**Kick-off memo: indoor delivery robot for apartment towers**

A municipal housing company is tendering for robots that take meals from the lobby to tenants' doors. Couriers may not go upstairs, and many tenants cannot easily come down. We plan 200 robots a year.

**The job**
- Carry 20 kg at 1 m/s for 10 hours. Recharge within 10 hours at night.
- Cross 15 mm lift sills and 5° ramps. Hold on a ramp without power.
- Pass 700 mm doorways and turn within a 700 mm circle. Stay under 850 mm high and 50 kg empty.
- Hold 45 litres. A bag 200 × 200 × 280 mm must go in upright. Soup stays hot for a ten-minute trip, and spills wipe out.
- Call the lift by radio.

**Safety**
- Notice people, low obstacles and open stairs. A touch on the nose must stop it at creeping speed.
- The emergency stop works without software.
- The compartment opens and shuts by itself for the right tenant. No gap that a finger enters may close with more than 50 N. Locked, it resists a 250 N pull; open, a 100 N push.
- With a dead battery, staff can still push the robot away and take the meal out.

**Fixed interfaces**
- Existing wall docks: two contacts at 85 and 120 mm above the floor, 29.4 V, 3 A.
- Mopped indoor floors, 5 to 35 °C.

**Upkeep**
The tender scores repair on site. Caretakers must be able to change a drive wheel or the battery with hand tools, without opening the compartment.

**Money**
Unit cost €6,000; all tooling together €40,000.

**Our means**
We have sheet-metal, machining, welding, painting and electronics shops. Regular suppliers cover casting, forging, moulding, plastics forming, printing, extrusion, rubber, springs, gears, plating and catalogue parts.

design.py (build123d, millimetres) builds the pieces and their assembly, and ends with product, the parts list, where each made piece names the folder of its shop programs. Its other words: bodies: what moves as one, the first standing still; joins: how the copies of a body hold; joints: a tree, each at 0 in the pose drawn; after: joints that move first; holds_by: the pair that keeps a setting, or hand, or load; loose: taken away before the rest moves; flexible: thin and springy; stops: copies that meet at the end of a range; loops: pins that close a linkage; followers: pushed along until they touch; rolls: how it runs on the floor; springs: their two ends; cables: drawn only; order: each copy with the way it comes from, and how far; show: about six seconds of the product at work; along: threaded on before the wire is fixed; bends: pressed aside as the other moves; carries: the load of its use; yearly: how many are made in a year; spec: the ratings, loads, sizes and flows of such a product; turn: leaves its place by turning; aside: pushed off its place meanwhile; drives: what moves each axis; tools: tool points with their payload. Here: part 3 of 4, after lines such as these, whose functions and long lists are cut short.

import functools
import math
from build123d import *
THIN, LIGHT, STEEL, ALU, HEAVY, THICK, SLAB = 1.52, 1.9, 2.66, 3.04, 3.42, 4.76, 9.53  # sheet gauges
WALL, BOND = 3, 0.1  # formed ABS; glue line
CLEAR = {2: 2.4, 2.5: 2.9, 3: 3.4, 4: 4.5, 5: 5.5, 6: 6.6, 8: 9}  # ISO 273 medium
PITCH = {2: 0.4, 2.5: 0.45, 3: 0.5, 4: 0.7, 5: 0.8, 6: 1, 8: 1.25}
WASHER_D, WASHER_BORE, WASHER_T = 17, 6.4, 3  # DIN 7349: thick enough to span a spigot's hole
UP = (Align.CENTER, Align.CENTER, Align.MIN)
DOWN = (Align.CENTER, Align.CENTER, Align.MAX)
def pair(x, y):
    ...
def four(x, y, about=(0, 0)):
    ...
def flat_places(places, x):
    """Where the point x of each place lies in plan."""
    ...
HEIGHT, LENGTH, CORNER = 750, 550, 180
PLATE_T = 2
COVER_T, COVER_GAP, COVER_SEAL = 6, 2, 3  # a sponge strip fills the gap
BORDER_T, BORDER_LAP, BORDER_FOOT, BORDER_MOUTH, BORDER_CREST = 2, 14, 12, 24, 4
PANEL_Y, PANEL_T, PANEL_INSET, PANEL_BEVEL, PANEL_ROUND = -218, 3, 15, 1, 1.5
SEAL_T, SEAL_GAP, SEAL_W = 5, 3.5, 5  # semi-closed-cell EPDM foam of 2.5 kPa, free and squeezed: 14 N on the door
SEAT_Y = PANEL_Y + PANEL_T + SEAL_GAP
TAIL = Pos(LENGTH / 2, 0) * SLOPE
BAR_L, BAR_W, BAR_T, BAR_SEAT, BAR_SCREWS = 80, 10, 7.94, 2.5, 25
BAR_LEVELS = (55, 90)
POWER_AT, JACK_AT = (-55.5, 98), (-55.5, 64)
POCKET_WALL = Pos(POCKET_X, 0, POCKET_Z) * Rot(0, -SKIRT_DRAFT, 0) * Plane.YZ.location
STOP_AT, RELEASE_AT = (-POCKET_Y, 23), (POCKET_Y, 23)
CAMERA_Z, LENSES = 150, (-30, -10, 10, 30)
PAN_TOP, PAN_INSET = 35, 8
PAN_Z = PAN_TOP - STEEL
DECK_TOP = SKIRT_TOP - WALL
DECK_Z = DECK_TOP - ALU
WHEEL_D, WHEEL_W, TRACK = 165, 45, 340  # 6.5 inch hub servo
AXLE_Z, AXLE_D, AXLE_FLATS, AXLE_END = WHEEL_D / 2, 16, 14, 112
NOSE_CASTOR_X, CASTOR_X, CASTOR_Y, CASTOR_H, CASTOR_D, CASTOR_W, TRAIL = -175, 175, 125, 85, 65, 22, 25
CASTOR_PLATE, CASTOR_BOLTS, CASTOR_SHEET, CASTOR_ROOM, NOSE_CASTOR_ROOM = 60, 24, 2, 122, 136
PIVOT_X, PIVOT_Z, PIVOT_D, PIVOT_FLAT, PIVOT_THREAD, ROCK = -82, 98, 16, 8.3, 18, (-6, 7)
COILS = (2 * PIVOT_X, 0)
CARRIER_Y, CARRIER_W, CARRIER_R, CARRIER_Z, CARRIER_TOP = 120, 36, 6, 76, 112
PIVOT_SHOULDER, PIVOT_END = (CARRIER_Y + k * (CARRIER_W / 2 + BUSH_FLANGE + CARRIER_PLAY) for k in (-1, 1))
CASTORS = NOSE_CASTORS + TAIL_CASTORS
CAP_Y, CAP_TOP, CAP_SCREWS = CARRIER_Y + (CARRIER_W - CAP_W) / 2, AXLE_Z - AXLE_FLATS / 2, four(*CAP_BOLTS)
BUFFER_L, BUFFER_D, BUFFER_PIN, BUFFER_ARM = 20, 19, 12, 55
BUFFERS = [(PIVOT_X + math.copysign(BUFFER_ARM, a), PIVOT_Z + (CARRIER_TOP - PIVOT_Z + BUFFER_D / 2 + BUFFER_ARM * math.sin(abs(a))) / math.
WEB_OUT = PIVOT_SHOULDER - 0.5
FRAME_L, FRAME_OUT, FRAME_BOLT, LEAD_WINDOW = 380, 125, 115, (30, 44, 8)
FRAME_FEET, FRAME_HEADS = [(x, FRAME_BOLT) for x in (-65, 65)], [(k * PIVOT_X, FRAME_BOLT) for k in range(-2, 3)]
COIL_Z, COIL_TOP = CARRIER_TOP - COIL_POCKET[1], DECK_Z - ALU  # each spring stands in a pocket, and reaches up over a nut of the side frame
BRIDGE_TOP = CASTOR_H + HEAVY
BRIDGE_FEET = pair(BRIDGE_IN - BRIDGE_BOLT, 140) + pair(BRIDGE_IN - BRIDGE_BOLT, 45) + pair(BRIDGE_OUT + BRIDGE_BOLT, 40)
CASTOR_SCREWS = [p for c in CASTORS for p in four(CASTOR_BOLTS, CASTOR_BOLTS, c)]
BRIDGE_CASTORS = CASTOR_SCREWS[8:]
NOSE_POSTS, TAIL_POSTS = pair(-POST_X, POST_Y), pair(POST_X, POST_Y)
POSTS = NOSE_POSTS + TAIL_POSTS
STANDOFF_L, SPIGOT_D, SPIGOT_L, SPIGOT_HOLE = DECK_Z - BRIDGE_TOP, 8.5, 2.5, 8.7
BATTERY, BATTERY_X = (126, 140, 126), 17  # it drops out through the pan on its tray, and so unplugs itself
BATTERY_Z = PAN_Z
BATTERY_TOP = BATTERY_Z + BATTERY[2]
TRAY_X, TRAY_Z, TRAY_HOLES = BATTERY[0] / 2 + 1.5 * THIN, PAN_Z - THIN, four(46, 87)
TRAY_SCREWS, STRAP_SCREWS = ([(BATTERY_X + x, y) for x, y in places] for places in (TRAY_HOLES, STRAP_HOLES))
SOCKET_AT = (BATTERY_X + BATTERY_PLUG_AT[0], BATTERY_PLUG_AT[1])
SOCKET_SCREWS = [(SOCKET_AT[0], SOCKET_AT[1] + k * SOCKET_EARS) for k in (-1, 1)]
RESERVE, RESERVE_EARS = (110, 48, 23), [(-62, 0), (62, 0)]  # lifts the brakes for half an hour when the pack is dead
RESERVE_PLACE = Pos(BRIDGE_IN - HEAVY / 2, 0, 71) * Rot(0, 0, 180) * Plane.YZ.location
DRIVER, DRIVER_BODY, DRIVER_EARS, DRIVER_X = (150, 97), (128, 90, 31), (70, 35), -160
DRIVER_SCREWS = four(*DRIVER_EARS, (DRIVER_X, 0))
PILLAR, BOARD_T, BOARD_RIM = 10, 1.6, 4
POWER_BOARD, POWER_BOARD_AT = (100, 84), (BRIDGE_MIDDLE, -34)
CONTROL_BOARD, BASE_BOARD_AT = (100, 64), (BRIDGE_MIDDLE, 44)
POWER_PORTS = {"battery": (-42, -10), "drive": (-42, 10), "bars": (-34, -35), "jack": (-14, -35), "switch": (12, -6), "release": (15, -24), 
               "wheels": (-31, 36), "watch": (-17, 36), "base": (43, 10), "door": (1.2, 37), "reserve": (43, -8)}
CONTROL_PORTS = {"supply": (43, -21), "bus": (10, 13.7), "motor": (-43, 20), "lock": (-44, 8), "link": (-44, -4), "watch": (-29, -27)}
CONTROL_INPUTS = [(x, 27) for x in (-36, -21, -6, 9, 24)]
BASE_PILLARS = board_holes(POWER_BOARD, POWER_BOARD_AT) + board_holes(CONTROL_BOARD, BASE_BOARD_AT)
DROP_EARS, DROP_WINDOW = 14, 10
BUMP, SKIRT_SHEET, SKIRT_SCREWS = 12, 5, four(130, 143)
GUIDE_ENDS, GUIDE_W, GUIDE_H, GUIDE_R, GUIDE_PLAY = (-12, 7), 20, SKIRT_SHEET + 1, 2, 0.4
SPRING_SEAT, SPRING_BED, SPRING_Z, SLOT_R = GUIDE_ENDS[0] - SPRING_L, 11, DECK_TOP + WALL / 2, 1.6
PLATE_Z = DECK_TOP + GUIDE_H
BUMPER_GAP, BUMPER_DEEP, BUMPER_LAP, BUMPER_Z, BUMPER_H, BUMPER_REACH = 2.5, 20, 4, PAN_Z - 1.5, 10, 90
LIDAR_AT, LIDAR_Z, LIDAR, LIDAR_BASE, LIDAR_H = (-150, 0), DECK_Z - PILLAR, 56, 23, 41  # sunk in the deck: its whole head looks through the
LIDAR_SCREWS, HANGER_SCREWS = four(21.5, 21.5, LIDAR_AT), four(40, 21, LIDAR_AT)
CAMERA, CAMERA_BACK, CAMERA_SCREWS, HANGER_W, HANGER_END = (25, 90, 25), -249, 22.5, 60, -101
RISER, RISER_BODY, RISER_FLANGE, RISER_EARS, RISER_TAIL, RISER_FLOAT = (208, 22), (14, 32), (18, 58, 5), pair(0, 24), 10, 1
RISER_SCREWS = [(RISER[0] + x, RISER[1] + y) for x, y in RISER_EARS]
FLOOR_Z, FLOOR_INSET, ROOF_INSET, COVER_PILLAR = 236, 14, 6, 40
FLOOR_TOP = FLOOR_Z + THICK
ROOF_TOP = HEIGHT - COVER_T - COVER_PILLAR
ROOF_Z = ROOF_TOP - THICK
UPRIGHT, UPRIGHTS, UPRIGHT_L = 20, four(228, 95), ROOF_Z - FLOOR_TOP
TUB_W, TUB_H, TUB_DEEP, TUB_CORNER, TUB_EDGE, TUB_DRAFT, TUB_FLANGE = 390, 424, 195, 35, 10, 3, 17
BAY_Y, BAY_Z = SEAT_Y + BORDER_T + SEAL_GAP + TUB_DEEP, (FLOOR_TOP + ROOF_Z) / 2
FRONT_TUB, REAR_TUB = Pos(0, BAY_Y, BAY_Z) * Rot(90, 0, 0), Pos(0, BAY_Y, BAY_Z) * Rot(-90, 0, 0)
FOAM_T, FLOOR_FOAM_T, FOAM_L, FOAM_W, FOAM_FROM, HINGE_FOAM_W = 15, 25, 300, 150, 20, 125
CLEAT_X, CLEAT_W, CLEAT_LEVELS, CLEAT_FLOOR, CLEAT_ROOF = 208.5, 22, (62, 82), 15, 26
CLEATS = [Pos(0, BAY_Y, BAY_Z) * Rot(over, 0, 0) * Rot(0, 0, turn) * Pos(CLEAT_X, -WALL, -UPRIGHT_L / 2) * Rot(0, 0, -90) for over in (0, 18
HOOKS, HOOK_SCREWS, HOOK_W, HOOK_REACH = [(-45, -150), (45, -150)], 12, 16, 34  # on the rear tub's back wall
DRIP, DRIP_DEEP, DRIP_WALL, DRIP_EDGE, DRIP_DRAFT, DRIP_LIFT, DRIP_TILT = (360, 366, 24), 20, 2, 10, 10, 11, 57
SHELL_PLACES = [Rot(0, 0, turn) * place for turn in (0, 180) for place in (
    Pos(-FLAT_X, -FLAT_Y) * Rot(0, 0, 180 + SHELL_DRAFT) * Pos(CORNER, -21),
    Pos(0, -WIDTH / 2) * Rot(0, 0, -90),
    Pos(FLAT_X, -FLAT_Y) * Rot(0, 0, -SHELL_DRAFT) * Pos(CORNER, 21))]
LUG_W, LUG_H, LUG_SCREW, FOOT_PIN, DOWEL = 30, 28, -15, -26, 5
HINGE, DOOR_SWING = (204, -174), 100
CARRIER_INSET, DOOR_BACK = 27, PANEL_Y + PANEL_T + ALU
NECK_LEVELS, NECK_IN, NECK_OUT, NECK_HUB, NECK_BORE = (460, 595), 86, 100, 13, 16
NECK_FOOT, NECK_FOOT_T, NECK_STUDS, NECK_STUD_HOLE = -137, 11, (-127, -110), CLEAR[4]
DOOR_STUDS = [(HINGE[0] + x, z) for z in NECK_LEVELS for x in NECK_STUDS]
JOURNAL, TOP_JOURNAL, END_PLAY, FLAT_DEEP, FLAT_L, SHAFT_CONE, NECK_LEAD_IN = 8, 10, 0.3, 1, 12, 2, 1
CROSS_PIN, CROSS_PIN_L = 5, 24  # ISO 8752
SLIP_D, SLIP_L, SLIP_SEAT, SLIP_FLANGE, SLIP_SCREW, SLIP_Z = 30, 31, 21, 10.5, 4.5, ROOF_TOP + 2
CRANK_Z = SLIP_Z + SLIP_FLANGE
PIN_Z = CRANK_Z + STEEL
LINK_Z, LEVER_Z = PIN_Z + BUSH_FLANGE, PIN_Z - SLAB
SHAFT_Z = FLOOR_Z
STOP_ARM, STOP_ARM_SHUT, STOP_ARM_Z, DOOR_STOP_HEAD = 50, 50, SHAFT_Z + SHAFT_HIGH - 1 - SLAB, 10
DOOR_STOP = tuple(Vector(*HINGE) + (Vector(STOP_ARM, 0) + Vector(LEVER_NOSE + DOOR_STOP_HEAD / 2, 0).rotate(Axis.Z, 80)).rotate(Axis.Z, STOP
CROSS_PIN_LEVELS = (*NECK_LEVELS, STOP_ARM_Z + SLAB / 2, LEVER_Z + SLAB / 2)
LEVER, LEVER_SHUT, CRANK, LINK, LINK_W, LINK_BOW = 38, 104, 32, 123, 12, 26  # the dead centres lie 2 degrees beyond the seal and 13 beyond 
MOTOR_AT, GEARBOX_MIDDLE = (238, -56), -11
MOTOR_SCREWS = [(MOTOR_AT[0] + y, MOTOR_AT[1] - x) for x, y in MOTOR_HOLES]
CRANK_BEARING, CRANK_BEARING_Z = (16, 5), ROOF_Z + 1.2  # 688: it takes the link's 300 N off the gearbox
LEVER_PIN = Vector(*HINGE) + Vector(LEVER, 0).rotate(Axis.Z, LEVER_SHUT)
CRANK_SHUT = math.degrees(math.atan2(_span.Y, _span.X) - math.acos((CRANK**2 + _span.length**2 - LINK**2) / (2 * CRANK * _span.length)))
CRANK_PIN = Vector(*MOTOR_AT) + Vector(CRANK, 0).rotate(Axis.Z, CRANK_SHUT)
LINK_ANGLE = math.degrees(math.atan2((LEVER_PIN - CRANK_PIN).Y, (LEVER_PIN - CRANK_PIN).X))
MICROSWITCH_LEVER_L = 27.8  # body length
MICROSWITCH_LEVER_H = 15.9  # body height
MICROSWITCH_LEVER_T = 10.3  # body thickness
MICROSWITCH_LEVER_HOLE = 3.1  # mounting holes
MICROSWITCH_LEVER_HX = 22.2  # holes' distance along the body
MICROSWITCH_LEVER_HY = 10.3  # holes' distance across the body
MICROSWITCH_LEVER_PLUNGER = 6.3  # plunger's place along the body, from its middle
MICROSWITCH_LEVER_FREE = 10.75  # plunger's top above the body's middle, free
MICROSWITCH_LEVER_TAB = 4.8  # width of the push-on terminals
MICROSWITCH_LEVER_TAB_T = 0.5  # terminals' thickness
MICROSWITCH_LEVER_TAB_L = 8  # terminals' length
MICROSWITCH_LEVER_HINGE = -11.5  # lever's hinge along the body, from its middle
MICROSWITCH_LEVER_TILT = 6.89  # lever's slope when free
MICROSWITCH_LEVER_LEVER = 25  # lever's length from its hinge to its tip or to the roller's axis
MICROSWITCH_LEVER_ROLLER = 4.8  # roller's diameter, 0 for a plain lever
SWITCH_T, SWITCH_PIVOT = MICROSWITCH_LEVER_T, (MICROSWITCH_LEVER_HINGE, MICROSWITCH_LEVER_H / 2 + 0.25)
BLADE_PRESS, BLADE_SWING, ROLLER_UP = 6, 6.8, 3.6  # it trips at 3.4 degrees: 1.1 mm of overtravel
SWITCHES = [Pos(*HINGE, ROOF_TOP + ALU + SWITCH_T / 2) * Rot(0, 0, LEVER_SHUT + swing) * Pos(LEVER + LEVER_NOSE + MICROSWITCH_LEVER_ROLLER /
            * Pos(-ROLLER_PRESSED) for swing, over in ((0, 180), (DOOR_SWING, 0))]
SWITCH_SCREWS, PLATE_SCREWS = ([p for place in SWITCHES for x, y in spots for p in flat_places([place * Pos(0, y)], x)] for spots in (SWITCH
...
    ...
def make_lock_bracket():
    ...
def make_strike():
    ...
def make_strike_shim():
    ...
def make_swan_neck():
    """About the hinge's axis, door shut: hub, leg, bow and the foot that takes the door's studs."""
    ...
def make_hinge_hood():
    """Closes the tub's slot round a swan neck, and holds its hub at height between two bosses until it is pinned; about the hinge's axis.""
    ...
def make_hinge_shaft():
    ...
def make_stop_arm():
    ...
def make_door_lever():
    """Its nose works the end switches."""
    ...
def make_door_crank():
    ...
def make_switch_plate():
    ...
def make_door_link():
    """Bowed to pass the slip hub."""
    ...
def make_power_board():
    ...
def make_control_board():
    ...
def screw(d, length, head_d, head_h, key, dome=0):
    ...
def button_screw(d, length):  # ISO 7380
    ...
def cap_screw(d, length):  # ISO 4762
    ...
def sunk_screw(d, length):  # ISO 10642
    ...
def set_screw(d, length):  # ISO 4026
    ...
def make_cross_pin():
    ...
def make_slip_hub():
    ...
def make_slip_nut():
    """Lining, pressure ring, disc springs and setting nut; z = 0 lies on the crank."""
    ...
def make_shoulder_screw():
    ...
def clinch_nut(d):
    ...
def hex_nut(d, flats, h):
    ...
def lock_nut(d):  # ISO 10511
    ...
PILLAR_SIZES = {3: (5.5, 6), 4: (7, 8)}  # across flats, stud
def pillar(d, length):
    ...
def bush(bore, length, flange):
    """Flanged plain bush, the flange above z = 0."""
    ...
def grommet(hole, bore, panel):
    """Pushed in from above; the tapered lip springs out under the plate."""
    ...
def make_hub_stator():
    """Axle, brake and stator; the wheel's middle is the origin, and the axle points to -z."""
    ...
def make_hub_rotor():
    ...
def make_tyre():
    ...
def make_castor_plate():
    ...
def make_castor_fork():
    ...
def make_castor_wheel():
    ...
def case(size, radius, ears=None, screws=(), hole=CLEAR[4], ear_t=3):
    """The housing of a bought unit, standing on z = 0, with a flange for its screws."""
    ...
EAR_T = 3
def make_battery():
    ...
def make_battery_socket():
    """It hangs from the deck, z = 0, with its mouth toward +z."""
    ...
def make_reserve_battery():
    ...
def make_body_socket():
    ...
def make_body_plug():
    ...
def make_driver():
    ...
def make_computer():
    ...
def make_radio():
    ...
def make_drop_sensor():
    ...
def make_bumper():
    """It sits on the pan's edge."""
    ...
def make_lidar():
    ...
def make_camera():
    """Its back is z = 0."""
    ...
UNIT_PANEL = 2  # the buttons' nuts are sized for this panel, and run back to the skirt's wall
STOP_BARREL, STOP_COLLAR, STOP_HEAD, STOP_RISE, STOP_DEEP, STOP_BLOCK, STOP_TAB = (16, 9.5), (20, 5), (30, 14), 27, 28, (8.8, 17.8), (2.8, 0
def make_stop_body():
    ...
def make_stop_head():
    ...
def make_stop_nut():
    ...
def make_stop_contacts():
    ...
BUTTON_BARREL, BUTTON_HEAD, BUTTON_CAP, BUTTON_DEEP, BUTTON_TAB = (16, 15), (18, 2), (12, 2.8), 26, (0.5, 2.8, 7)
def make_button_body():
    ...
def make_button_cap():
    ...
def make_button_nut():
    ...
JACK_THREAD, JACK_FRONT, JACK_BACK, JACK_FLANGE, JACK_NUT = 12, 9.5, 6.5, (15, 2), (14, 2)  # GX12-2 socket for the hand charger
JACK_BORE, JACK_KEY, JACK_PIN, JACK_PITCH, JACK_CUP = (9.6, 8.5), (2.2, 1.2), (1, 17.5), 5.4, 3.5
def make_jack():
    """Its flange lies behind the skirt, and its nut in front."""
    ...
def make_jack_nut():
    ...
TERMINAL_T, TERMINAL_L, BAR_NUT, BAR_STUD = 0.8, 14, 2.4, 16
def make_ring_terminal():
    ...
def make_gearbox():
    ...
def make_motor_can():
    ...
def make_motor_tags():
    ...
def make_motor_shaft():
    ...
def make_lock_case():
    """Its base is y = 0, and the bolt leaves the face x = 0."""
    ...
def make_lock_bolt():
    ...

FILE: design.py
def make_microswitch_lever_body():
    mid = MICROSWITCH_LEVER_T / 2
    with BuildPart() as body:
        with Locations((0, 0, mid)):
            Box(MICROSWITCH_LEVER_L, MICROSWITCH_LEVER_H, MICROSWITCH_LEVER_T)
        fillet(body.edges().filter_by(Axis.Z), 1)
        with Locations(*[(MICROSWITCH_LEVER_HINGE, MICROSWITCH_LEVER_H / 2 + 0.2, z) for z in (1.2, MICROSWITCH_LEVER_T - 1.2)]):
            Box(3, 2, 2.4)  # ears that hold the lever's pin
        with Locations((MICROSWITCH_LEVER_HINGE, MICROSWITCH_LEVER_H / 2 + 0.25, mid)):
            Cylinder(0.8, MICROSWITCH_LEVER_T - 2, mode=Mode.SUBTRACT)
        with Locations(*[(s * MICROSWITCH_LEVER_HX / 2, -s * MICROSWITCH_LEVER_HY / 2, mid) for s in (-1, 1)]):
            Cylinder(MICROSWITCH_LEVER_HOLE / 2, MICROSWITCH_LEVER_T, mode=Mode.SUBTRACT)
        with Locations((0, 0, MICROSWITCH_LEVER_T)):
            Box(14, 8, 0.5, mode=Mode.SUBTRACT)  # the sunk field for the ratings
        with Locations(Location((MICROSWITCH_LEVER_PLUNGER, MICROSWITCH_LEVER_H / 2, mid), (90, 0, 0))):
            Cylinder(2, 12, mode=Mode.SUBTRACT)
        with Locations((-9, -MICROSWITCH_LEVER_H / 2 - MICROSWITCH_LEVER_TAB_L / 2 + 0.5, mid)):
            Box(MICROSWITCH_LEVER_TAB_T, MICROSWITCH_LEVER_TAB_L + 1, MICROSWITCH_LEVER_TAB)  # common
        with Locations(*[(MICROSWITCH_LEVER_L / 2 + MICROSWITCH_LEVER_TAB_L / 2 - 0.5, y, mid) for y in (4.5, -1.5)]):
            Box(MICROSWITCH_LEVER_TAB_L + 1, MICROSWITCH_LEVER_TAB_T, MICROSWITCH_LEVER_TAB)  # normally closed, normally open
        with Locations(Location((-9, -MICROSWITCH_LEVER_H / 2 - MICROSWITCH_LEVER_TAB_L + 3, mid), (0, 90, 0))):
            Cylinder(0.8, 3, mode=Mode.SUBTRACT)
        with Locations(Location((MICROSWITCH_LEVER_L / 2 + MICROSWITCH_LEVER_TAB_L - 3, 1.5, mid), (90, 0, 0))):
            Cylinder(0.8, 9, mode=Mode.SUBTRACT)
    return body.part


def make_microswitch_lever_lever():
    hinge, mid = MICROSWITCH_LEVER_H / 2 + 0.25, MICROSWITCH_LEVER_T / 2
    with BuildPart() as lever:
        with Locations((MICROSWITCH_LEVER_HINGE, hinge, mid)):
            Cylinder(0.7, MICROSWITCH_LEVER_T - 2.2)  # the pin that it swings on
        with Locations(Location((MICROSWITCH_LEVER_HINGE, hinge, mid), (0, 0, MICROSWITCH_LEVER_TILT))):
            with Locations((MICROSWITCH_LEVER_LEVER / 2, 0.65, 0)):
                Box(MICROSWITCH_LEVER_LEVER, 0.5, 4.4)
            if MICROSWITCH_LEVER_ROLLER:
                with Locations(*[(MICROSWITCH_LEVER_LEVER, 0.4 + MICROSWITCH_LEVER_ROLLER / 4 + 0.5, z) for z in (-1.95, 1.95)]):
                    Box(3, MICROSWITCH_LEVER_ROLLER / 2 + 1, 0.5)  # cheeks
                with Locations((MICROSWITCH_LEVER_LEVER, 1.2 + MICROSWITCH_LEVER_ROLLER / 2, 0)):
                    Cylinder(MICROSWITCH_LEVER_ROLLER / 2, 3.2)  # the roller, which turns on its rivet
                    Cylinder(0.8, 5)
        with Locations(Location((MICROSWITCH_LEVER_PLUNGER, MICROSWITCH_LEVER_FREE + 0.1, mid), (90, 0, 0))):
            Cylinder(1.5, 4, align=(Align.CENTER, Align.CENTER, Align.MIN))  # the plunger, which goes down with the lever
    return lever.part


def make_fan():
    with BuildPart() as fan:
        add(case((FAN, FAN, FAN_T), 4))
        Hole(28.5)
        holes(4.3, FAN_HOLES)
        Cylinder(14.5, FAN_T - 1, align=UP)
        with PolarLocations(21, 3):  # struts
            Box(17, 3, 2.4, align=UP)
        with PolarLocations(20, 7), Locations((0, 0, 8.5)):  # blades
            Box(14, 13, 1, rotation=(35, 0, 0))
    return fan.part


SPEAKER_SHEET, SPEAKER_MOUTH, SPEAKER_BOWL, SPEAKER_MAGNET, SPEAKER_POLE = 0.8, 22.5, 18, (40, 20, 8), 3


def make_speaker_frame():
    a, b, t = SPEAKER_MOUTH, SPEAKER_MOUTH - 0.5, SPEAKER_SHEET
    with BuildPart() as frame:
        with BuildSketch(Plane.XZ):
            Polygon((0, -SPEAKER_BOWL), (b, -SPEAKER_BOWL), (a + 0.9, 0), (a + 0.9, t), (a, t), (b - 0.9, t - SPEAKER_BOWL), (0, t - SPEAKER_BOWL), align=None)
        revolve(axis=Axis.Z)
        with PolarLocations((a + b) / 2, 4), Locations((0, 0, -0.48 * SPEAKER_BOWL)):  # windows behind the cone
            Box(12, 20.16, SPEAKER_BOWL / 2, mode=Mode.SUBTRACT)
        with BuildSketch():
            with BuildSketch(mode=Mode.PRIVATE) as rounds:
                Circle(SPEAKER / 2)
                with Locations(*SPEAKER_HOLES):
                    Circle(CLEAR[3])
            make_hull(rounds.sketch.edges())
            Circle(a, mode=Mode.SUBTRACT)
        extrude(amount=t)
        holes(CLEAR[3], SPEAKER_HOLES)
        with Locations((0, 0, -SPEAKER_BOWL)):
            Cylinder(SPEAKER_MAGNET[1] / 2 - 2, SPEAKER_MAGNET[2] + 2 * SPEAKER_POLE, align=DOWN)
            with Locations((0, 0, 0), (0, 0, -SPEAKER_POLE - SPEAKER_MAGNET[2])):
                Cylinder(SPEAKER_MAGNET[0] / 2 - 1, SPEAKER_POLE, align=DOWN)
    return frame.part


def make_speaker_magnet():
    with BuildPart() as magnet:
        with Locations((0, 0, -SPEAKER_BOWL - SPEAKER_POLE)):
            Cylinder(SPEAKER_MAGNET[0] / 2, SPEAKER_MAGNET[2], align=DOWN)
        Hole(SPEAKER_MAGNET[1] / 2)
        chamfer(magnet.edges().filter_by(GeomType.CIRCLE), 0.5)
    return magnet.part


def make_speaker_cone():
    a, c, low, roll, levels = SPEAKER_MOUTH, SPEAKER_MAGNET[1] / 2 - 1.4, 2.5 - SPEAKER_BOWL, 0.08 * SPEAKER, (SPEAKER_SHEET, SPEAKER_SHEET + 0.4)
    with BuildPart() as cone:
        with BuildSketch(Plane.XZ):  # edge, roll, cone and dust cap
            with BuildLine():
                for z in levels:
                    Line((a + 1.5, z), (a - 0.5, z))
                    ThreePointArc((a - 0.5, z), (a - 0.5 - roll / 2, z + 0.35 * roll), (a - 0.5 - roll, z))
                    Line((a - 0.5 - roll, z), (c, low + z))
                    ThreePointArc((c, low + z), (c / 2, low + z + 0.26 * c), (0, low + z + 0.35 * c))
                Line(*[(a + 1.5, z) for z in levels])
                Line(*[(0, low + 0.35 * c + z) for z in levels])
            make_face()
        revolve(axis=Axis.Z)
        with BuildSketch(Plane.XY.offset(SPEAKER_SHEET)):  # card ring
            Circle(SPEAKER / 2 - 0.5)
            Circle(a + 0.5, mode=Mode.SUBTRACT)
        extrude(amount=1.2)
    return cone.part


def make_speaker_tags():
    corner = (Align.CENTER, Align.MAX, Align.MAX)
    with BuildPart() as tags:
        with Locations((0, 0.9 - SPEAKER_MAGNET[0] / 2, -SPEAKER_BOWL)):
            Box(10, 2.8, 1, align=corner)
            with Locations((-3, 0, -1), (3, 0, -1)):
                Box(2.4, 4.1, 0.5, align=corner)
    return tags.part


# ================================================================ places
FLIP = Rot(180, 0, 0)
SIDES = (Rot(0, 0, 180), Rot(0, 0, 0))  # left, right
HUBS = [side * Pos(0, TRACK / 2, AXLE_Z) * Rot(-90, 0, 0) for side in SIDES]
INSIDE = Pos(0, 0, -WALL)
BOARDS_Z, DOOR_BOARD_Z = BRIDGE_TOP + PILLAR, ROOF_TOP + PILLAR
CAMERA_PLACE = Pos(CAMERA_BACK, 0, CAMERA_Z) * Rot(0, 0, 180) * Plane.YZ.location
OUTWARD, ALONG_X = Plane.XZ.location, Rot(0, 90, 0)
MOTOR_PLACE = Pos(*MOTOR_AT, ROOF_Z) * Rot(0, 0, -90)
CRANK_PLACE = Pos(*MOTOR_AT) * Rot(0, 0, CRANK_SHUT)
SLIP_PLACE = CRANK_PLACE * Pos(0, 0, SLIP_Z)
PINS = [tuple(CRANK_PIN)[:2], tuple(LEVER_PIN)[:2]]
BAR_STUDS = [TAIL * Pos(-BAR_SCREWS, y) * INSIDE * FLIP for y in BAR_LEVELS]
DRIP_Z = BAY_Z - TUB_H / 2 + WALL
DRIP_RIM = DRIP_Z + DRIP_LIFT + DRIP_DEEP
BAR_PLACES = [TAIL * Pos(0, y) for y in BAR_LEVELS]
STOP_PLACE, POWER_PLACE, RELEASE_PLACE = POCKET_WALL * Pos(*STOP_AT), TAIL * Pos(*POWER_AT), POCKET_WALL * Pos(*RELEASE_AT)
TIGHT = Pos(0, 0, UNIT_PANEL - WALL)
SPEAKER_PLACE = SPEAKER_SEAT * Pos(0, 0, -SPEAKER_GAP - SPEAKER_SHEET)
OUTWARDS = [side * Rot(-90, 0, 0) for side in SIDES]
PIVOTS = [Pos(PIVOT_X, 0, PIVOT_Z) * way for way in OUTWARDS]  # z runs out along the shaft
BUFFER_PLACES = [Pos(x, 0, z) * way * Pos(0, 0, WEB_OUT) for way in OUTWARDS for x, z in BUFFERS]
ROCKER_SPRINGS = [(x, k * FRAME_BOLT) for k in (-1, 1) for x in COILS]
SPRINGS = [(x + GUIDE_ENDS[0], y) for x, y in SKIRT_SCREWS]
SWITCH_SIDES = [place * Pos(0, 0, -SWITCH_T / 2) for place in SWITCHES]
PRESSED = Pos(*SWITCH_PIVOT) * Rot(0, 0, -BLADE_PRESS) * Pos(*SWITCH_PIVOT).inverse()


def on(places, z, piece, turn=Location()):
    return [Pos(x, y, z) * turn * piece for x, y in places]


def on_door(places, y, piece, turn=Location()):
    return [Pos(x, y, z) * OUTWARD * turn * piece for x, z in places]

if __name__ == "__main__":
    m3x6, m3x8, m3x10, m3x12, m3x14 = (button_screw(3, length) for length in (6, 8, 10, 12, 14))
    m4x6, m4x8, m4x10, m4x12, m4x16, m4x25 = (button_screw(4, length) for length in (6, 8, 10, 12, 16, 25))
    m6x10, m6x12, m6x16, m6x30 = (button_screw(6, length) for length in (10, 12, 16, 30))
    clinch, small_clinch, buffer, buffer_pin, seal = clinch_nut(6), clinch_nut(4), make_buffer(), tube(BUFFER_PIN, 6.4, BUFFER_L), make_door_seal()
    side_frame, guide_bush, pivot_washer, pivot_screw = make_side_frame(), bush(PIVOT_D, 12, 24), tube(24, 8.4, 2), button_screw(8, 16)
    stator, rotor, tyre, sensor_bracket, sensor_screw = make_hub_stator(), make_hub_rotor(), make_tyre(), make_sensor_bracket(), button_screw(2.5, 6)
    neck, hood, cross_pin, bar_stud, bar_nut = make_swan_neck(), make_hinge_hood(), make_cross_pin(), set_screw(3, BAR_STUD), hex_nut(3, 5.5, BAR_NUT)
    button_body, button_cap, button_nut = make_button_body(), make_button_cap(), make_button_nut()
    bar, terminal, radio, m4_nut, m3_nut, speaker_spacer = make_charging_bar(), make_ring_terminal(), make_radio(), lock_nut(4), lock_nut(3), tube(6, 3.2, SPEAKER_GAP)
    control_board, board_pillar, cleat, wall_foam = make_control_board(), pillar(3, PILLAR), make_cleat(), make_wall_foam()
    floor_foam, hook, lug, foot, drop_sensor = make_floor_foam(), make_bag_hook(), make_shell_lug(), make_shell_foot(), make_drop_sensor()
    switch_plate, switch_case, switch_lever = make_switch_plate(), make_microswitch_lever_body(), make_microswitch_lever_lever()
    tapping, shim = screw(2.9, 9.5, 5.5, 2.4, 1.6, 0.8), make_strike_shim()
    assembly = Compound(children=[
        Pos(0, 0, PAN_Z) * make_pan(),  # Pan-1
        make_bridge(),  # Castor bridge-1
        *on(BRIDGE_FEET, PAN_TOP + HEAVY, clinch),  # Bridge nut
        *on(BRIDGE_FEET, PAN_Z, m6x12, FLIP),  # Bridge screw
        *on(CASTORS, CASTOR_H, make_castor_plate()),  # Castor plate
        *on(CASTORS, CASTOR_H, make_castor_fork()),  # Castor fork
        *on(CASTORS, CASTOR_H, make_castor_wheel()),  # Castor wheel
        *on(BRIDGE_CASTORS, BRIDGE_TOP, clinch),  # Castor nut
        *on(CASTOR_SCREWS, CASTOR_H - CASTOR_SHEET, m6x12, FLIP),  # Castor screw
        *on(TAIL_POSTS, BRIDGE_TOP - SPIGOT_L, make_standoff()),  # Standoff
        *[side * side_frame for side in SIDES],  # Side frame
        *on(both_sides(FRAME_FEET), PAN_TOP + ALU, clinch),  # Frame nut
        *on(both_sides(FRAME_HEADS), DECK_Z - ALU, clinch, FLIP),  # Frame nut
        *on(both_sides(FRAME_FEET), PAN_Z, m6x12, FLIP),  # Frame screw
        *on(both_sides(FRAME_HEADS), DECK_TOP, m6x12),  # Frame screw
        *[place * buffer for place in BUFFER_PLACES],  # Buffer
        *[place * buffer_pin for place in BUFFER_PLACES],  # Buffer pin
        *[place * Pos(0, 0, BUFFER_L) * m6x30 for place in BUFFER_PLACES],  # Buffer screw
        *[place * Pos(0, 0, -ALU) * FLIP * clinch for place in BUFFER_PLACES],  # Buffer nut
        PIVOTS[1] * Rot(0, 0, -90) * make_pivot_shaft(),  # Pivot shaft-1
        Pos(0, -CARRIER_Y) * make_left_wheel_carrier(),  # Left wheel carrier-1
        Pos(0, CARRIER_Y) * make_wheel_carrier(),  # Wheel carrier-1
        *[place * Pos(0, 0, CARRIER_Y) * turn * Pos(0, 0, CARRIER_W / 2) * guide_bush for place in PIVOTS for turn in (FLIP, Location())],  # Guide bush
        *[place * Pos(0, 0, PIVOT_END) * pivot_washer for place in PIVOTS],  # Pivot washer
        *[place * Pos(0, 0, PIVOT_END + 2) * pivot_screw for place in PIVOTS],  # Pivot screw
        *on(ROCKER_SPRINGS, COIL_Z, make_rocker_spring()),  # Rocker spring
        *on(pair(0, CAP_Y), CAP_TOP - SLAB, make_axle_cap()),  # Axle cap
        *on([(x, y + side) for side in (-CAP_Y, CAP_Y) for x, y in CAP_SCREWS], CAP_TOP - SLAB, cap_screw(6, 20), FLIP),  # Cap screw
        *[hub * stator for hub in HUBS],  # Hub stator
        *[hub * rotor for hub in HUBS],  # Hub rotor
        *[hub * tyre for hub in HUBS],  # Tyre
        Pos(BATTERY_X, 0) * make_battery_tray(),  # Battery tray-1
        Pos(BATTERY_X, 0, BATTERY_Z) * make_battery(),  # Battery-1
        Pos(BATTERY_X, 0) * make_battery_strap(),  # Battery strap-1
        Pos(BATTERY_X, 0, BATTERY_TOP + SEAL_GAP - SEAL_T) * make_battery_pad(),  # Battery pad-1
        Pos(*SOCKET_AT, DECK_Z) * FLIP * make_battery_socket(),  # Battery socket-1
        *on(SOCKET_SCREWS, DECK_TOP, m4x8),  # Socket screw
        *on(STRAP_SCREWS, BATTERY_Z + THIN, clinch),  # Strap nut
        *on(STRAP_SCREWS, TRAY_Z, m6x10, FLIP),  # Strap screw
        *on(TRAY_SCREWS, PAN_TOP, clinch),  # Tray nut
        *on(TRAY_SCREWS, TRAY_Z, m6x10, FLIP),  # Tray screw
        RESERVE_PLACE * make_reserve_battery(),  # Reserve battery-1
        *[RESERVE_PLACE * Pos(x, y, EAR_T) * m4x8 for x, y in RESERVE_EARS],  # Reserve screw
        Pos(DRIVER_X, 0, PAN_TOP) * make_driver(),  # Wheel driver-1
        *on(DRIVER_SCREWS, PAN_TOP + EAR_T, m4x8),  # Driver screw
        *on(DRIVER_SCREWS, PAN_Z, small_clinch, FLIP),  # Driver nut
        *on(BASE_PILLARS, BRIDGE_TOP, board_pillar),  # Board pillar
        *on(ROOF_PILLARS, ROOF_TOP, board_pillar),  # Board pillar
        Pos(*POWER_BOARD_AT, BOARDS_Z) * make_power_board(),  # Power board-1
        Pos(*BASE_BOARD_AT, BOARDS_Z) * control_board,  # Control board-1
        Pos(*DOOR_BOARD_AT, DOOR_BOARD_Z) * control_board,  # Control board-2
        *on(BASE_PILLARS, BOARDS_Z + BOARD_T, m3x6),  # Board screw
        *on(ROOF_PILLARS, DOOR_BOARD_Z + BOARD_T, m3x6),  # Board screw
        *[place * sensor_bracket for place in EYE_BRACKETS],  # Sensor bracket
        *on(EYE_SCREWS, ROOF_TOP + THIN, m4x6),  # Bracket screw
        *[place * drop_sensor for place in DROP_SENSORS],  # Drop sensor
        *[place * Pos(k * DROP_EARS, 0, -t) * FLIP * sensor_screw for place, t in zip(DROP_SENSORS, (THIN, THIN, STEEL, STEEL, STEEL, STEEL)) for k in (-1, 1)],  # Drop sensor screw
        make_bumper(),  # Bumper strip-1
        Pos(0, 0, DECK_Z) * make_deck(),  # Deck-1
        Pos(*LIDAR_AT, LIDAR_Z) * make_lidar(),  # Lidar-1
        *on(LIDAR_SCREWS, LIDAR_Z - LIGHT, cap_screw(2.5, 6), FLIP),  # Lidar screw
        make_camera_hanger(),  # Camera hanger-1
        *on(HANGER_SCREWS, DECK_TOP, m4x8),  # Hanger screw
        *on(HANGER_SCREWS, LIDAR_Z, pillar(4, PILLAR)),  # Hanger pillar
        *on(HANGER_SCREWS, LIDAR_Z - LIGHT, small_clinch, FLIP),  # Hanger nut
        CAMERA_PLACE * make_camera(),  # Depth camera-1
        *[CAMERA_PLACE * Pos(x, 0, -LIGHT) * FLIP * m3x6 for x in (-CAMERA_SCREWS, CAMERA_SCREWS)],  # Camera screw
        Pos(*RISER, DECK_TOP) * make_body_socket(),  # Body socket-1
        *on(RISER_SCREWS, DECK_Z, m4x8, FLIP),  # Socket screw
        make_skirt(),  # Skirt-1
        *on(SKIRT_SCREWS, DECK_TOP, make_skirt_guide()),  # Skirt guide
        *on(SPRINGS, SPRING_Z, make_spring(), Rot(0, -90, 0)),  # Spring
        Pos(0, 0, PLATE_Z) * make_black_plate(),  # Black plate-1
        *on(SKIRT_SCREWS, PLATE_Z + PLATE_T, m4x16),  # Skirt screw
        *on(SKIRT_SCREWS, DECK_Z, small_clinch, FLIP),  # Skirt nut
        TAIL * make_tail_pad(),  # Tail pad-1
        *[place * Pos(0, 0, BAR_SEAT) * bar for place in BAR_PLACES],  # Charging bar
        *[place * Pos(BAR_SCREWS, 0) * INSIDE * FLIP * m3x10 for place in BAR_PLACES],  # Bar screw
        *[place * Pos(0, 0, 2 * BAR_NUT + TERMINAL_T + 0.5) * bar_stud for place in BAR_STUDS],  # Bar stud
        *[place * Pos(0, 0, z) * bar_nut for z in (0, BAR_NUT + TERMINAL_T) for place in BAR_STUDS],  # Bar nut
        *[place * Pos(0, 0, BAR_NUT) * terminal for place in BAR_STUDS],  # Ring terminal
        STOP_PLACE * make_stop_body(),  # Stop button body-1
        STOP_PLACE * make_stop_head(),  # Stop button head-1
        STOP_PLACE * TIGHT * make_stop_nut(),  # Stop button nut-1
        STOP_PLACE * make_stop_contacts(),  # Stop button contacts-1
        POWER_PLACE * button_body,  # Power button-1
        POWER_PLACE * button_cap,  # Power button cap-1
        POWER_PLACE * TIGHT * button_nut,  # Power button nut-1
        RELEASE_PLACE * button_body,  # Release button-1
        RELEASE_PLACE * button_cap,  # Release button cap-1
        RELEASE_PLACE * TIGHT * button_nut,  # Release button nut-1
        TAIL * Pos(*JACK_AT) * INSIDE * make_jack(),  # Charging socket-1
        TAIL * Pos(*JACK_AT, -UNIT_PANEL) * make_jack_nut(),  # Socket nut-1
        *on(POSTS, DECK_TOP, make_gap_post()),  # Gap post
        *on(TAIL_POSTS, CASTOR_H, tube(WASHER_D, WASHER_BORE, WASHER_T), FLIP),  # Post washer
        *on(TAIL_POSTS, CASTOR_H - WASHER_T, cap_screw(6, 120), FLIP),  # Post bolt
        *on(NOSE_POSTS, DECK_Z, cap_screw(6, 16), FLIP),  # Short post bolt
        *on(POSTS, FLOOR_TOP, m6x16),  # Post screw
        Pos(0, 0, FLOOR_Z) * make_bay_floor(),  # Bay floor-1
        Pos(*RISER, FLOOR_Z) * FLIP * make_body_plug(),  # Body plug-1
        *on(RISER_SCREWS, FLOOR_TOP, m4x10),  # Plug screw
        *on(flat_places(SHELL_PLACES, FOOT_PIN), FLOOR_Z, Cylinder(DOWEL / 2, 10, align=UP)),  # Dowel
        *on(UPRIGHTS, FLOOR_TOP, make_upright()),  # Upright
        *on(UPRIGHTS, FLOOR_Z, m6x16, FLIP),  # Upright screw
        *on(UPRIGHTS, ROOF_TOP, m6x16),  # Upright screw
        Pos(0, 0, ROOF_Z) * make_roof(),  # Roof-1
        Pos(*ROOF_RISER, ROOF_Z) * grommet(*GROMMET, THICK),  # Roof grommet-1
        *on(ROOF_LEADS, ROOF_Z, grommet(*SMALL_GROMMET, THICK)),  # Small grommet
        FRONT_TUB * make_front_tub(),  # Front tub-1
        REAR_TUB * make_rear_tub(),  # Rear tub-1
        *[place * cleat for place in CLEATS],  # Cleat
        *[place * Pos(-2 * WALL, -y, z) * Rot(0, -90, 0) * m4x12 for place in CLEATS for y, z in CLEAT_TAPS],  # Flange screw
        *on(FLOOR_TAPS[4], FLOOR_TOP + THICK, m4x10),  # Cleat screw
        *on(flat_places(CLEATS[2:], CLEAT_ROOF), ROOF_TOP, m4x10),  # Cleat screw
        *[FRONT_TUB * on_tub(turn) * wall_foam for turn in (90, 180)],  # Wall foam
        *[REAR_TUB * on_tub(turn) * wall_foam for turn in (0, 180, 270)],  # Wall foam
        FRONT_TUB * on_tub(270) * floor_foam,  # Floor foam-1
        REAR_TUB * on_tub(90) * floor_foam,  # Floor foam-2
        FRONT_TUB * on_tub(0, HINGE_FOAM_W) * make_hinge_foam(),  # Hinge foam-1
        REAR_TUB * Pos(0, 0, TUB_DEEP) * make_back_foam(),  # Back foam-1
        *[REAR_TUB * Pos(x, y, TUB_DEEP - WALL) * FLIP * Rot(0, 0, 180) * hook for x, y in HOOKS],  # Bag hook
        *[REAR_TUB * Pos(x, y, TUB_DEEP) * tapping for x, y in TUB_HOOK_HOLES],  # Hook screw
        Pos(0, BAY_Y, DRIP_RIM) * FLIP * make_drip_tray(),  # Drip tray-1
        Pos(LOCK_X, LOCK_Y, LOCK_Z) * make_lock_case(),  # Lock case-1
        Pos(LOCK_X, LOCK_Y, LOCK_Z) * make_lock_bolt(),  # Lock bolt-1
        Pos(0, 0, LOCK_Z) * make_lock_bracket(),  # Lock bracket-1
        *on_door(LOCK_SCREWS, LOCK_Y - WALL - STEEL, m3x10),  # Lock screw
        Pos(*RING_AT, ROOF_TOP) * tube(*RING),  # Release ring-1
        Pos(*HINGE, FLOOR_TOP) * bush(JOURNAL, 5.5, 15),  # Hinge bush-1
        Pos(*HINGE, ROOF_Z) * FLIP * bush(TOP_JOURNAL, 7, 18),  # Top bush-1
        Pos(*HINGE, SHAFT_Z) * make_hinge_shaft(),  # Hinge shaft-1
        *[Pos(*HINGE, z) * neck for z in NECK_LEVELS],  # Swan neck
        *[Pos(*HINGE, z) * hood for z in NECK_LEVELS],  # Hinge hood
        Pos(*HINGE, STOP_ARM_Z) * Rot(0, 0, STOP_ARM_SHUT) * make_stop_arm(),  # Stop arm-1
        *[Pos(HINGE[0] + CROSS_PIN_L / 2, HINGE[1], z) * ALONG_X * cross_pin for z in CROSS_PIN_LEVELS],  # Cross pin
        Pos(*DOOR_STOP, ROOF_Z) * FLIP * cap_screw(6, 12),  # Door stop-1
        Pos(*DOOR_STOP, ROOF_TOP) * lock_nut(6),  # Door stop nut-1
        Pos(*HINGE, LEVER_Z) * Rot(0, 0, LEVER_SHUT) * make_door_lever(),  # Door lever-1
        Pos(*MOTOR_AT, CRANK_BEARING_Z) * tube(CRANK_BEARING[0], 11, CRANK_BEARING[1]),  # Crank bearing outer-1
        Pos(*MOTOR_AT, CRANK_BEARING_Z) * tube(10.6, JOURNAL, CRANK_BEARING[1]),  # Crank bearing inner-1
        SLIP_PLACE * make_slip_hub(),  # Slip hub-1
        SLIP_PLACE * Pos(-SLIP_D / 2, 0, SLIP_SCREW) * Rot(0, -90, 0) * set_screw(5, 12),  # Hub set screw-1
        CRANK_PLACE * Pos(0, 0, CRANK_Z) * make_door_crank(),  # Door crank-1
        CRANK_PLACE * Pos(0, 0, PIN_Z) * make_slip_nut(),  # Slip hub nut-1
        Pos(*PINS[0], CRANK_Z) * FLIP * m4_nut,  # Link nut-1
        Pos(*PINS[0], LINK_Z) * Rot(0, 0, LINK_ANGLE) * make_door_link(),  # Door link-1
        *on(PINS, LINK_Z, bush(5, 5, 11), FLIP),  # Link bush
        *on(PINS, PIN_Z, make_shoulder_screw()),  # Link pin
        MOTOR_PLACE * make_gearbox(),  # Door gearbox-1
        MOTOR_PLACE * make_motor_can(),  # Door motor-1
        MOTOR_PLACE * make_motor_tags(),  # Door motor tags-1
        CRANK_PLACE * Pos(0, 0, ROOF_Z) * Rot(0, 0, 180) * make_motor_shaft(),  # Door motor shaft-1
        *on(MOTOR_SCREWS, ROOF_TOP, m4x10),  # Motor screw
        *[place * Pos(0, 0, z) * switch_plate for place, z in zip(SWITCHES, (SWITCH_T / 2, -SWITCH_T / 2 - ALU))],  # Switch plate
        *on(PLATE_SCREWS, ROOF_TOP + ALU, m3x8),  # Switch plate screw
        *[place * switch_case for place in SWITCH_SIDES],  # End switch
        SWITCH_SIDES[0] * PRESSED * switch_lever,  # End switch lever-1
        SWITCH_SIDES[1] * switch_lever,  # End switch lever-2
        *on(SWITCH_SCREWS, ROOF_TOP + ALU + SWITCH_T, m3x14),  # Switch screw
        Pos(0, DOOR_BACK) * OUTWARD * make_door_carrier(),  # Door carrier-1
        *on_door(DOOR_STUDS, DOOR_BACK - ALU, Cylinder(2, 20, align=UP), FLIP),  # Door stud
        *on_door(DOOR_STUDS, DOOR_BACK + NECK_FOOT_T, m4_nut, FLIP),  # Door nut
        Pos(0, 0, LOCK_Z) * make_strike(),  # Strike-1
        *on_door(STRIKE_STUDS, DOOR_BACK - ALU, Cylinder(2, 16, align=UP), FLIP),  # Strike stud
        *[Pos(STRIKE_AT[0], DOOR_BACK + (k + 1) * SHIM_T, STRIKE_AT[1]) * OUTWARD * shim for k in range(SHIMS)],  # Strike shim
        *on_door(STRIKE_STUDS, STRIKE_SEAT + HEAVY, m4_nut, FLIP),  # Strike nut
        Pos(0, DOOR_BACK + FOAM_T) * OUTWARD * make_door_foam(),  # Door foam-1
        Pos(0, DOOR_BACK) * OUTWARD * make_door_liner(),  # Door liner-1
        Pos(0, PANEL_Y + PANEL_T) * OUTWARD * make_door_panel(),  # Door panel-1
        Pos(0, SEAT_Y) * OUTWARD * seal,  # Door seal-1
        Pos(0, SEAT_Y + BORDER_T + SEAL_T) * OUTWARD * seal,  # Door seal-2
        make_border(),  # Border-1
        make_door_shell(),  # Door shell-1
        Rot(0, 0, 180) * make_far_shell(),  # Far shell-1
        *[Pos(0, 0, ROOF_TOP) * place * lug for place in SHELL_PLACES],  # Shell lug
        *[Pos(0, 0, FLOOR_TOP) * place * foot for place in SHELL_PLACES],  # Shell foot
        *on(flat_places(SHELL_PLACES, LUG_SCREW), ROOF_TOP + LIGHT, m4x8),  # Lug screw
        Pos(*COMPUTER_AT, ROOF_TOP) * make_computer(),  # Computer-1
        *on(COMPUTER_SCREWS, ROOF_TOP + EAR_T, m4x8),  # Computer screw
        RADIOS[0] * radio,  # Modem-1
        RADIOS[1] * radio,  # Lift radio-1
        *on(RADIO_SCREWS, ROOF_TOP + EAR_T, m3x6),  # Radio screw
        FAN_PLACE * Pos(0, 0, -FAN_T) * make_fan(),  # Fan-1
        *[FAN_PLACE * Pos(x, y, WALL) * m4x25 for x, y in FAN_HOLES],  # Fan screw
        *[FAN_PLACE * Pos(x, y, -FAN_T) * FLIP * m4_nut for x, y in FAN_HOLES],  # Fan nut
        *[SPEAKER_SEAT * Pos(x, y, -SPEAKER_GAP) * speaker_spacer for x, y in SPEAKER_HOLES],  # Speaker spacer
        SPEAKER_PLACE * make_speaker_frame(),  # Speaker frame-1
        SPEAKER_PLACE * make_speaker_magnet(),  # Speaker magnet-1
        SPEAKER_PLACE * make_speaker_cone(),  # Speaker cone-1
        SPEAKER_PLACE * make_speaker_tags(),  # Speaker tags-1
        *[SPEAKER_SEAT * Pos(x, y, WALL) * m3x12 for x, y in SPEAKER_HOLES],  # Speaker screw
        *[SPEAKER_PLACE * Pos(x, y) * FLIP * m3_nut for x, y in SPEAKER_HOLES],  # Speaker nut
        *on(COVER_SCREWS + COVER_PROPS, ROOF_TOP, pillar(4, COVER_PILLAR)),  # Cover pillar
        Pos(0, 0, HEIGHT - COVER_T) * make_top_cover(),  # Top cover-1
        Pos(0, 0, HEIGHT - COVER_T) * make_cover_seal(),  # Cover seal-1
        *on(COVER_SCREWS, HEIGHT, sunk_screw(4, 12)),  # Cover screw
    ])


# ================================================================ product
def copies(name, *numbers):
    """copies("Pin", 4): Pin-1 to Pin-4; copies("Pin", 3, 4): Pin-3 and Pin-4."""
    first, last = numbers if len(numbers) == 2 else (1, numbers[0])
    return [f"{name}-{k}" for k in range(first, last + 1)]


def made(name, material, finish, **more):
    return {name: {"folder": name.lower().replace(" ", "_"), "material": material, "finish": finish, **more}}


def bought(name, what, material, finish, grams, threads=(), **more):
    return {name: {"bought": what, "material": material, "finish": finish, "grams": grams, **({"threads": list(threads)} if threads else {}), **more}}


def standard(what, *names):
    return {name: {"bought": what} for name in names}


def thread(d, start, end, male=False, pitch=None):
    return {"male": male, "d": d, "pitch": pitch or PITCH[d], "from": list(start), "to": list(end)}


def tapped(d, places, z0, z1):
    return [thread(d, (x, y, z0), (x, y, z1)) for x, y in places]


def bought_pillar(name, d, length, grams):
    flats, stud = PILLAR_SIZES[d]
    return bought(name, f"male-female hexagon standoff M{d} x {length} + {stud}, {flats} across flats, brass", "brass", "nickel", grams,
                  [thread(d, (0, 0, -1.5 * PITCH[d]), (0, 0, -stud), True), thread(d, (0, 0, length), (0, 0, length - stud))])


def bought_button(name, action):
    what = f"panel push button 16 mm, {action}, flush, 3 A"
    return {**bought(name, what, "stainless steel 304", "stainless steel", 13.7, [thread(16, (0, 0, 0), (0, 0, -BUTTON_BARREL[1]), True, 1)]),
            **bought(f"{name} cap", what, "stainless steel 304", "stainless steel", 2.3),
            **bought(f"{name} nut", what, "nickel brass", "nickel", 2.4, [thread(16, (0, 0, -UNIT_PANEL), (0, 0, -UNIT_PANEL - 3), pitch=1)])}


def put(names, way, travel, **more):
    return {"put": [names] if isinstance(names, str) else names, "from": list(way), "travel": travel, **more}


def group(name, first, *steps):
    return {"group": name, "steps": [{"put": [first] if isinstance(first, str) else first}, *steps]}


def normal(place, way=(0, 0, 1)):
    return list((place * Pos(*way)).position - place.position)


def spot(place, *at):
    return tuple((place * Pos(*at)).position)


def lead(d, finish, *corners, starts_on="frame", held=1):
    """A cable through these corners, each bent at three diameters; its first points, as many as held, move with starts_on."""
    points = [Vector(*p) for p in corners]
    ways = [(b - a).normalized() for a, b in zip(points, points[1:])]
    through = [(points[0], ways[0])]
    for corner, before, after in zip(points[1:], ways, ways[1:]):
        reach = 3.05 * d * math.tan(math.radians(before.get_angle(after)) / 2)
        through += [(corner - before * reach, before), (corner + after * reach, after)]
    through.append((points[-1], ways[-1]))
    return {"d": d, "finish": finish,
            "through": [[starts_on if k < held else "frame", [round(v, 1) for v in p], [round(v, 3) for v in way]] for k, (p, way) in enumerate(through)]}


ABOVE, BELOW, DOOR_SIDE, FAR_SIDE = (0, 0, 1), (0, 0, -1), (0, -1, 0), (0, 1, 0)
OUT_OF_TAIL, INTO_TAIL = normal(TAIL), normal(TAIL, BELOW)
WHITE, BLACK, GREY_FOAM, BARE = "#f1efef plastic", "#121214 plastic", "dark grey foam", "aluminium"
MILD, SHEET_ALU, BAR_ALU = "mild steel S235", "aluminium 5052-H32", "aluminium 6061-T6"
HUB = "brushless hub servo motor 6.5 inch, 24 V 250 W, 5 N m, 4096 count encoder, spring-applied brake 8 N m, IP54"
CASTOR = "swivel castor, top plate 60 x 60, 65 x 22 polyurethane, 50 kg"
STOP = "emergency stop button 16 mm, 30 mm head, twist release, 2 NC"
GEAR_MOTOR = "worm gear motor 24 V 10 rpm, 3.5 N m, 58 x 40, shaft 8 mm"
BOLT_LOCK = "solenoid bolt lock 24 V 8 W, spring closed, stroke 8, holds 300 N, with latched contact and release cord"
SLIP_HUB = "friction torque limiter 30 x 31, bore 8, 0.5 to 3 N m, set to 1.2"
DRAWER = "floating blind-mate drawer connector with leads, 4 x 5 A and 20 shielded signal contacts"
CHARGE_INLET = "GX aviation connector, 12 mm panel socket, 2 pins, 125 V, 5 A"
MICROSWITCH = "lever microswitch V3, roller lever 25 mm, 5 A 250 V"
BUSH_STUFF = ("filled pa6 with solid lubricant", "dark grey plastic")
LOUDSPEAKER = "full-range loudspeaker 52 x 52 x 32, 8 ohm, 5 W"

BUTTONS = [("stop button", "Stop button head-1", STOP_PLACE, 4), ("power button", "Power button cap-1", POWER_PLACE, 2.5), ("release button", "Release button cap-1", RELEASE_PLACE, 2.5)]
SIDE_NAMES, CARRIERS = ("left", "right"), ("Left wheel carrier-1", "Wheel carrier-1")
CASTOR_NAMES = ("nose left", "nose right", "tail left", "tail right")

BASE_BOARD_TOP, DOOR_BOARD_TOP, OVER_BATTERY, UNDER_DECK, OVER_ROOF, UNDER_COVER = BOARDS_Z + BOARD_T, DOOR_BOARD_Z + BOARD_T, 172, 182, 724, 740
DRIVER_TOP, DRIVER_PLUGS_X = PAN_TOP + DRIVER_BODY[2], -104
COMPUTER_FACE = COMPUTER_AT[1] + COMPUTER[1] / 2
POWER_PORT, BASE_PORT, DOOR_PORT = (
    {name: (at[0] + x, at[1] + y, z) for name, (x, y) in ports.items()} for at, z, ports in (
        (POWER_BOARD_AT, BASE_BOARD_TOP, POWER_PORTS), (BASE_BOARD_AT, BASE_BOARD_TOP, {**CONTROL_PORTS, **dict(enumerate(CONTROL_INPUTS))}),
        (DOOR_BOARD_AT, DOOR_BOARD_TOP, {**CONTROL_PORTS, **dict(enumerate(CONTROL_INPUTS))})))


def onto(port, high):
    """The last corners of a lead that comes down onto its socket from this height."""
    return [(*port[:2], high), port]


def off(port, high):
    return onto(port, high)[::-1]


def from_driver(y):
    """Up from the wheel driver and back over the battery."""
    return [*off((DRIVER_PLUGS_X, y, DRIVER_TOP), OVER_BATTERY), (90, y, OVER_BATTERY)]


RISER_WAYS = [(RISER[0], RISER[1] + 7 * (k - 1.5)) for k in range(4)]  # supply, lidar, camera, CAN


def to_body(k, low):
    """Up from this height into the socket on the deck."""
    return onto((*RISER_WAYS[k], DECK_TOP - RISER_TAIL), low)


def riser(k, high=OVER_ROOF):
    """From the plug under the bay floor up the tail to above the roof; four leads lie side by side."""
    x, y = ROOF_RISER[0], ROOF_RISER[1] + 5 * (k - 1.5)
    return [*off((*RISER_WAYS[k], FLOOR_Z + RISER_TAIL), 258), (x, y, 305), (x, y, high)]


def hub_lead(side, k):
    return lead(6, "black rubber", (0, k * AXLE_END, AXLE_Z), (0, k * 84, AXLE_Z), (-60, k * 84, 62), (-112, k * 84, 52), (-112, k * DRIVER_BODY[1] / 2, 52), starts_on=f"{side} carrier")


def lock_lead(finish, side, *corners):
    y, z, (roof_x, roof_y) = LOCK_Y + BOLT_OFF + side, LOCK_Z + LOCK_LEAD_UP, ROOF_LEADS[1]
    return lead(2.5, finish, (LOCK_X - LOCK[0], y, z), (-203, y, z), (-203, y, 630), (roof_x + 1.5, roof_y + side, 675), (roof_x + 1.5, roof_y + side, OVER_ROOF),
                (36, roof_y + side, OVER_ROOF), *corners)


def stop_tab(block, k):
    return STOP_PLACE * Pos(block * STOP_BLOCK[0] / 2, k * (STOP_BLOCK[1] / 2 - 0.8 * STOP_TAB[0]), -STOP_DEEP - STOP_TAB[2])


def tail_lead(d, finish, place, deep, *corners):
    """From the skirt, in a loop that lets it slide and reaches out through the deck's window."""
    return lead(d, finish, spot(place, 0, 0, -deep), spot(place, 0, 0, -deep - 3.2 * d), *corners, starts_on="skirt", held=3)


def switch_lead(k, tab, way, pad, low=(), high=()):
    """From a tab of an end switch to its pad on the door board: at the tab's height until it is clear of the link's sweep, then under the cover."""
    out, (x, y, z) = spot(SWITCHES[k], *(Vector(*tab) + 9 * Vector(*way))), DOOR_PORT[4 - k]
    run = [out[:2], *low]
    return lead(1.5, "grey rubber", spot(SWITCHES[k], *tab), *[(*p, out[2]) for p in run], *[(*p, UNDER_COVER) for p in (run[-1], *high)], *onto((x + 2.5 * pad, y, z), UNDER_COVER))


def sensor_lead(k, *corners):
    return lead(3, "grey rubber", spot(DROP_SENSORS[k], 0, 0, 9), *corners)


# Rails, all from the 25.2 V 25 Ah pack, which has its own 30 A fuse and pushes into a socket under the deck:
#   drive 25.2 V, 20 A peak: relay, wheel driver, both hub motors (phases, Halls, encoder and brake in the axle lead)
#   logic 25.2 V, 4 A: self-resetting fuse and a soft-start load switch, whose gate the power button works; then both control boards,
#     the 12 V converter and the stop button
#   live 25.2 V, 2.2 A: through the stop button's first contact to both H-bridges and the lock (0.35 A). The door board's bridge
#     drives the door (0.6 A, limited to 1.1); the base board's holds the relay in and the brakes off (0.75 A)
#   12 V, 3 A: converter on the power board; the wheel driver's logic; computer, and from it fan, speaker, radios, lidar and camera
#   5 V and 3.3 V, 0.5 A: on each control board; drop sensors, bumper, end switches and the lock's contact on its inputs
#   charge 29.4 V, 3 A: bars and socket, each with its own self-resetting fuse and diode, to the pack; the protection board ends the charge
#   release 24 V, 0.7 A: the pack or the reserve battery, which it keeps topped up, each through a diode to the release button
# So the stop button cuts door, lock and wheels and drops the brakes without any controller; its second contact is the wheel driver's enable.
# The base board measures pack, drive, live, release, bars and socket. It switches the precharge, and closes the relay only once the driver
# has 85% of the pack's voltage, and never on charge or with the brakes released; a drive rail that stays up with both off is a welded relay.
# The release button latches and lifts the brakes with the robot off. Every lead ends in a keyed plug; housings and cable ties are left off
CABLES = [
    lead(7, "black rubber", (SOCKET_AT[0] + 8, SOCKET_AT[1], 176), *onto(POWER_PORT["battery"], 176)),
    lead(6.5, "black rubber", *from_driver(-12), *onto(POWER_PORT["drive"], OVER_BATTERY)),
    lead(3, "yellow rubber", *from_driver(0), *onto(POWER_PORT["wheels"], OVER_BATTERY)),
    lead(4, "grey rubber", *from_driver(24), *onto(BASE_PORT["link"], OVER_BATTERY)),
    hub_lead("left", -1),
    hub_lead("right", 1),
    *[tail_lead(2, "yellow rubber", stop_tab(block, k), 0, (184, -66 + 3 * block, 170 + 5 * k), *onto((POWER_PORT["stop"][0] + 2.5 * n, *POWER_PORT["stop"][1:]), 170 + 5 * k))
      for n, (block, k) in enumerate(four(1, 1))],
    tail_lead(3, "black rubber", POWER_PLACE, 33, (200, -42, 148), *onto(POWER_PORT["switch"], 148)),
    *[tail_lead(2, colour, TAIL * Pos(*JACK_AT) * Pos(side, 0), WALL + JACK_BACK + JACK_CUP, (246, side - 68, 114), (200, side - 64, high),
                *onto((POWER_PORT["jack"][0] + pole, *POWER_PORT["jack"][1:]), high))
      for colour, side, pole, high in (("red rubber", -JACK_PITCH / 2, 0, 140), ("black rubber", JACK_PITCH / 2, 4, 137))],
    tail_lead(3, "grey rubber", RELEASE_PLACE, 33, (184, 45, 170), (184, -20, 158), *onto(POWER_PORT["release"], 158)),
    *[lead(2.5, colour, spot(place, TERMINAL_L, 0, BAR_NUT + 2), spot(place, 2 * TERMINAL_L, 0, BAR_NUT + 2), (240, y, 134), (150, y - 32, 134),
           *onto((POWER_PORT["bars"][0] + pole, *POWER_PORT["bars"][1:]), 134), starts_on="skirt", held=3)
      for place, colour, y, pole in zip(BAR_STUDS, ("black rubber", "red rubber"), (-6, 0), (4, 0))],
    lead(4.5, "black rubber", *off(POWER_PORT["base"], 128), *onto(BASE_PORT["supply"], 128)),
    lead(3, "grey rubber", *off(POWER_PORT["watch"], 126), (149, 42, 126), *onto(BASE_PORT["motor"], 126)),
    lead(3, "grey rubber", *off((POWER_PORT["watch"][0] + 8, *POWER_PORT["watch"][1:]), 120), *onto(BASE_PORT["watch"], 120)),
    lead(3, "red rubber", *off(spot(RESERVE_PLACE, 42, RESERVE[1] / 2, RESERVE[2] / 2), 122), (150, -32, 122), (195, -30, 122), *onto(POWER_PORT["reserve"], 122)),
    sensor_lead(0, spot(DROP_SENSORS[0], 0, 0, 30), (-140, -30, 739), (-108, 16, 739), (56, 16, 739), *onto(DOOR_PORT[0], 739)),
    sensor_lead(1, spot(DROP_SENSORS[1], 0, 0, 30), (-108, 22, 739), (70, 22, 739), *onto(DOOR_PORT[1], 739)),
    sensor_lead(2, (248, -85, 78), (240, -30, 104), (232, 50, 112), (215, 60, 140), *onto(BASE_PORT[3], 140)),
    sensor_lead(3, (248, 85, 126), *onto(BASE_PORT[4], 126)),
    # those of the flanks pass under the side frames, ahead of the bridge
    sensor_lead(4, (100, -206, 56), (103, -84, 46), (103, -84, 140), (103, 40, 140), *onto(BASE_PORT[1], 140)),
    sensor_lead(5, (100, 206, 56), (103, 84, 46), (103, 84, 112), *onto(BASE_PORT[0], 112)),
    lead(3, "grey rubber", (-272, 40, BUMPER_Z + BUMPER_H), (-272, 40, 56), (-240, 42, 90), (-90, 42, 125), (-60, 42, OVER_BATTERY), (90, 42, OVER_BATTERY), *onto(BASE_PORT[2], 158)),
    lead(4.5, "black rubber", *off(POWER_PORT["door"], 146), *to_body(0, 146)),
    lead(4, "blue rubber", *off((*LIDAR_AT, LIDAR_Z), 160), (-120, 12, 160), (-80, 12, UNDER_DECK), (130, 12, UNDER_DECK), (175, 18, 152), *to_body(1, 152)),
    lead(4, "blue rubber", (CAMERA_BACK, 38, CAMERA_Z), (-125, 38, CAMERA_Z), (-85, 50, UNDER_DECK), (130, 50, UNDER_DECK), (175, 28, 152), *to_body(2, 152)),
    lead(4, "grey rubber", *off(BASE_PORT["bus"], 146), *to_body(3, 146)),
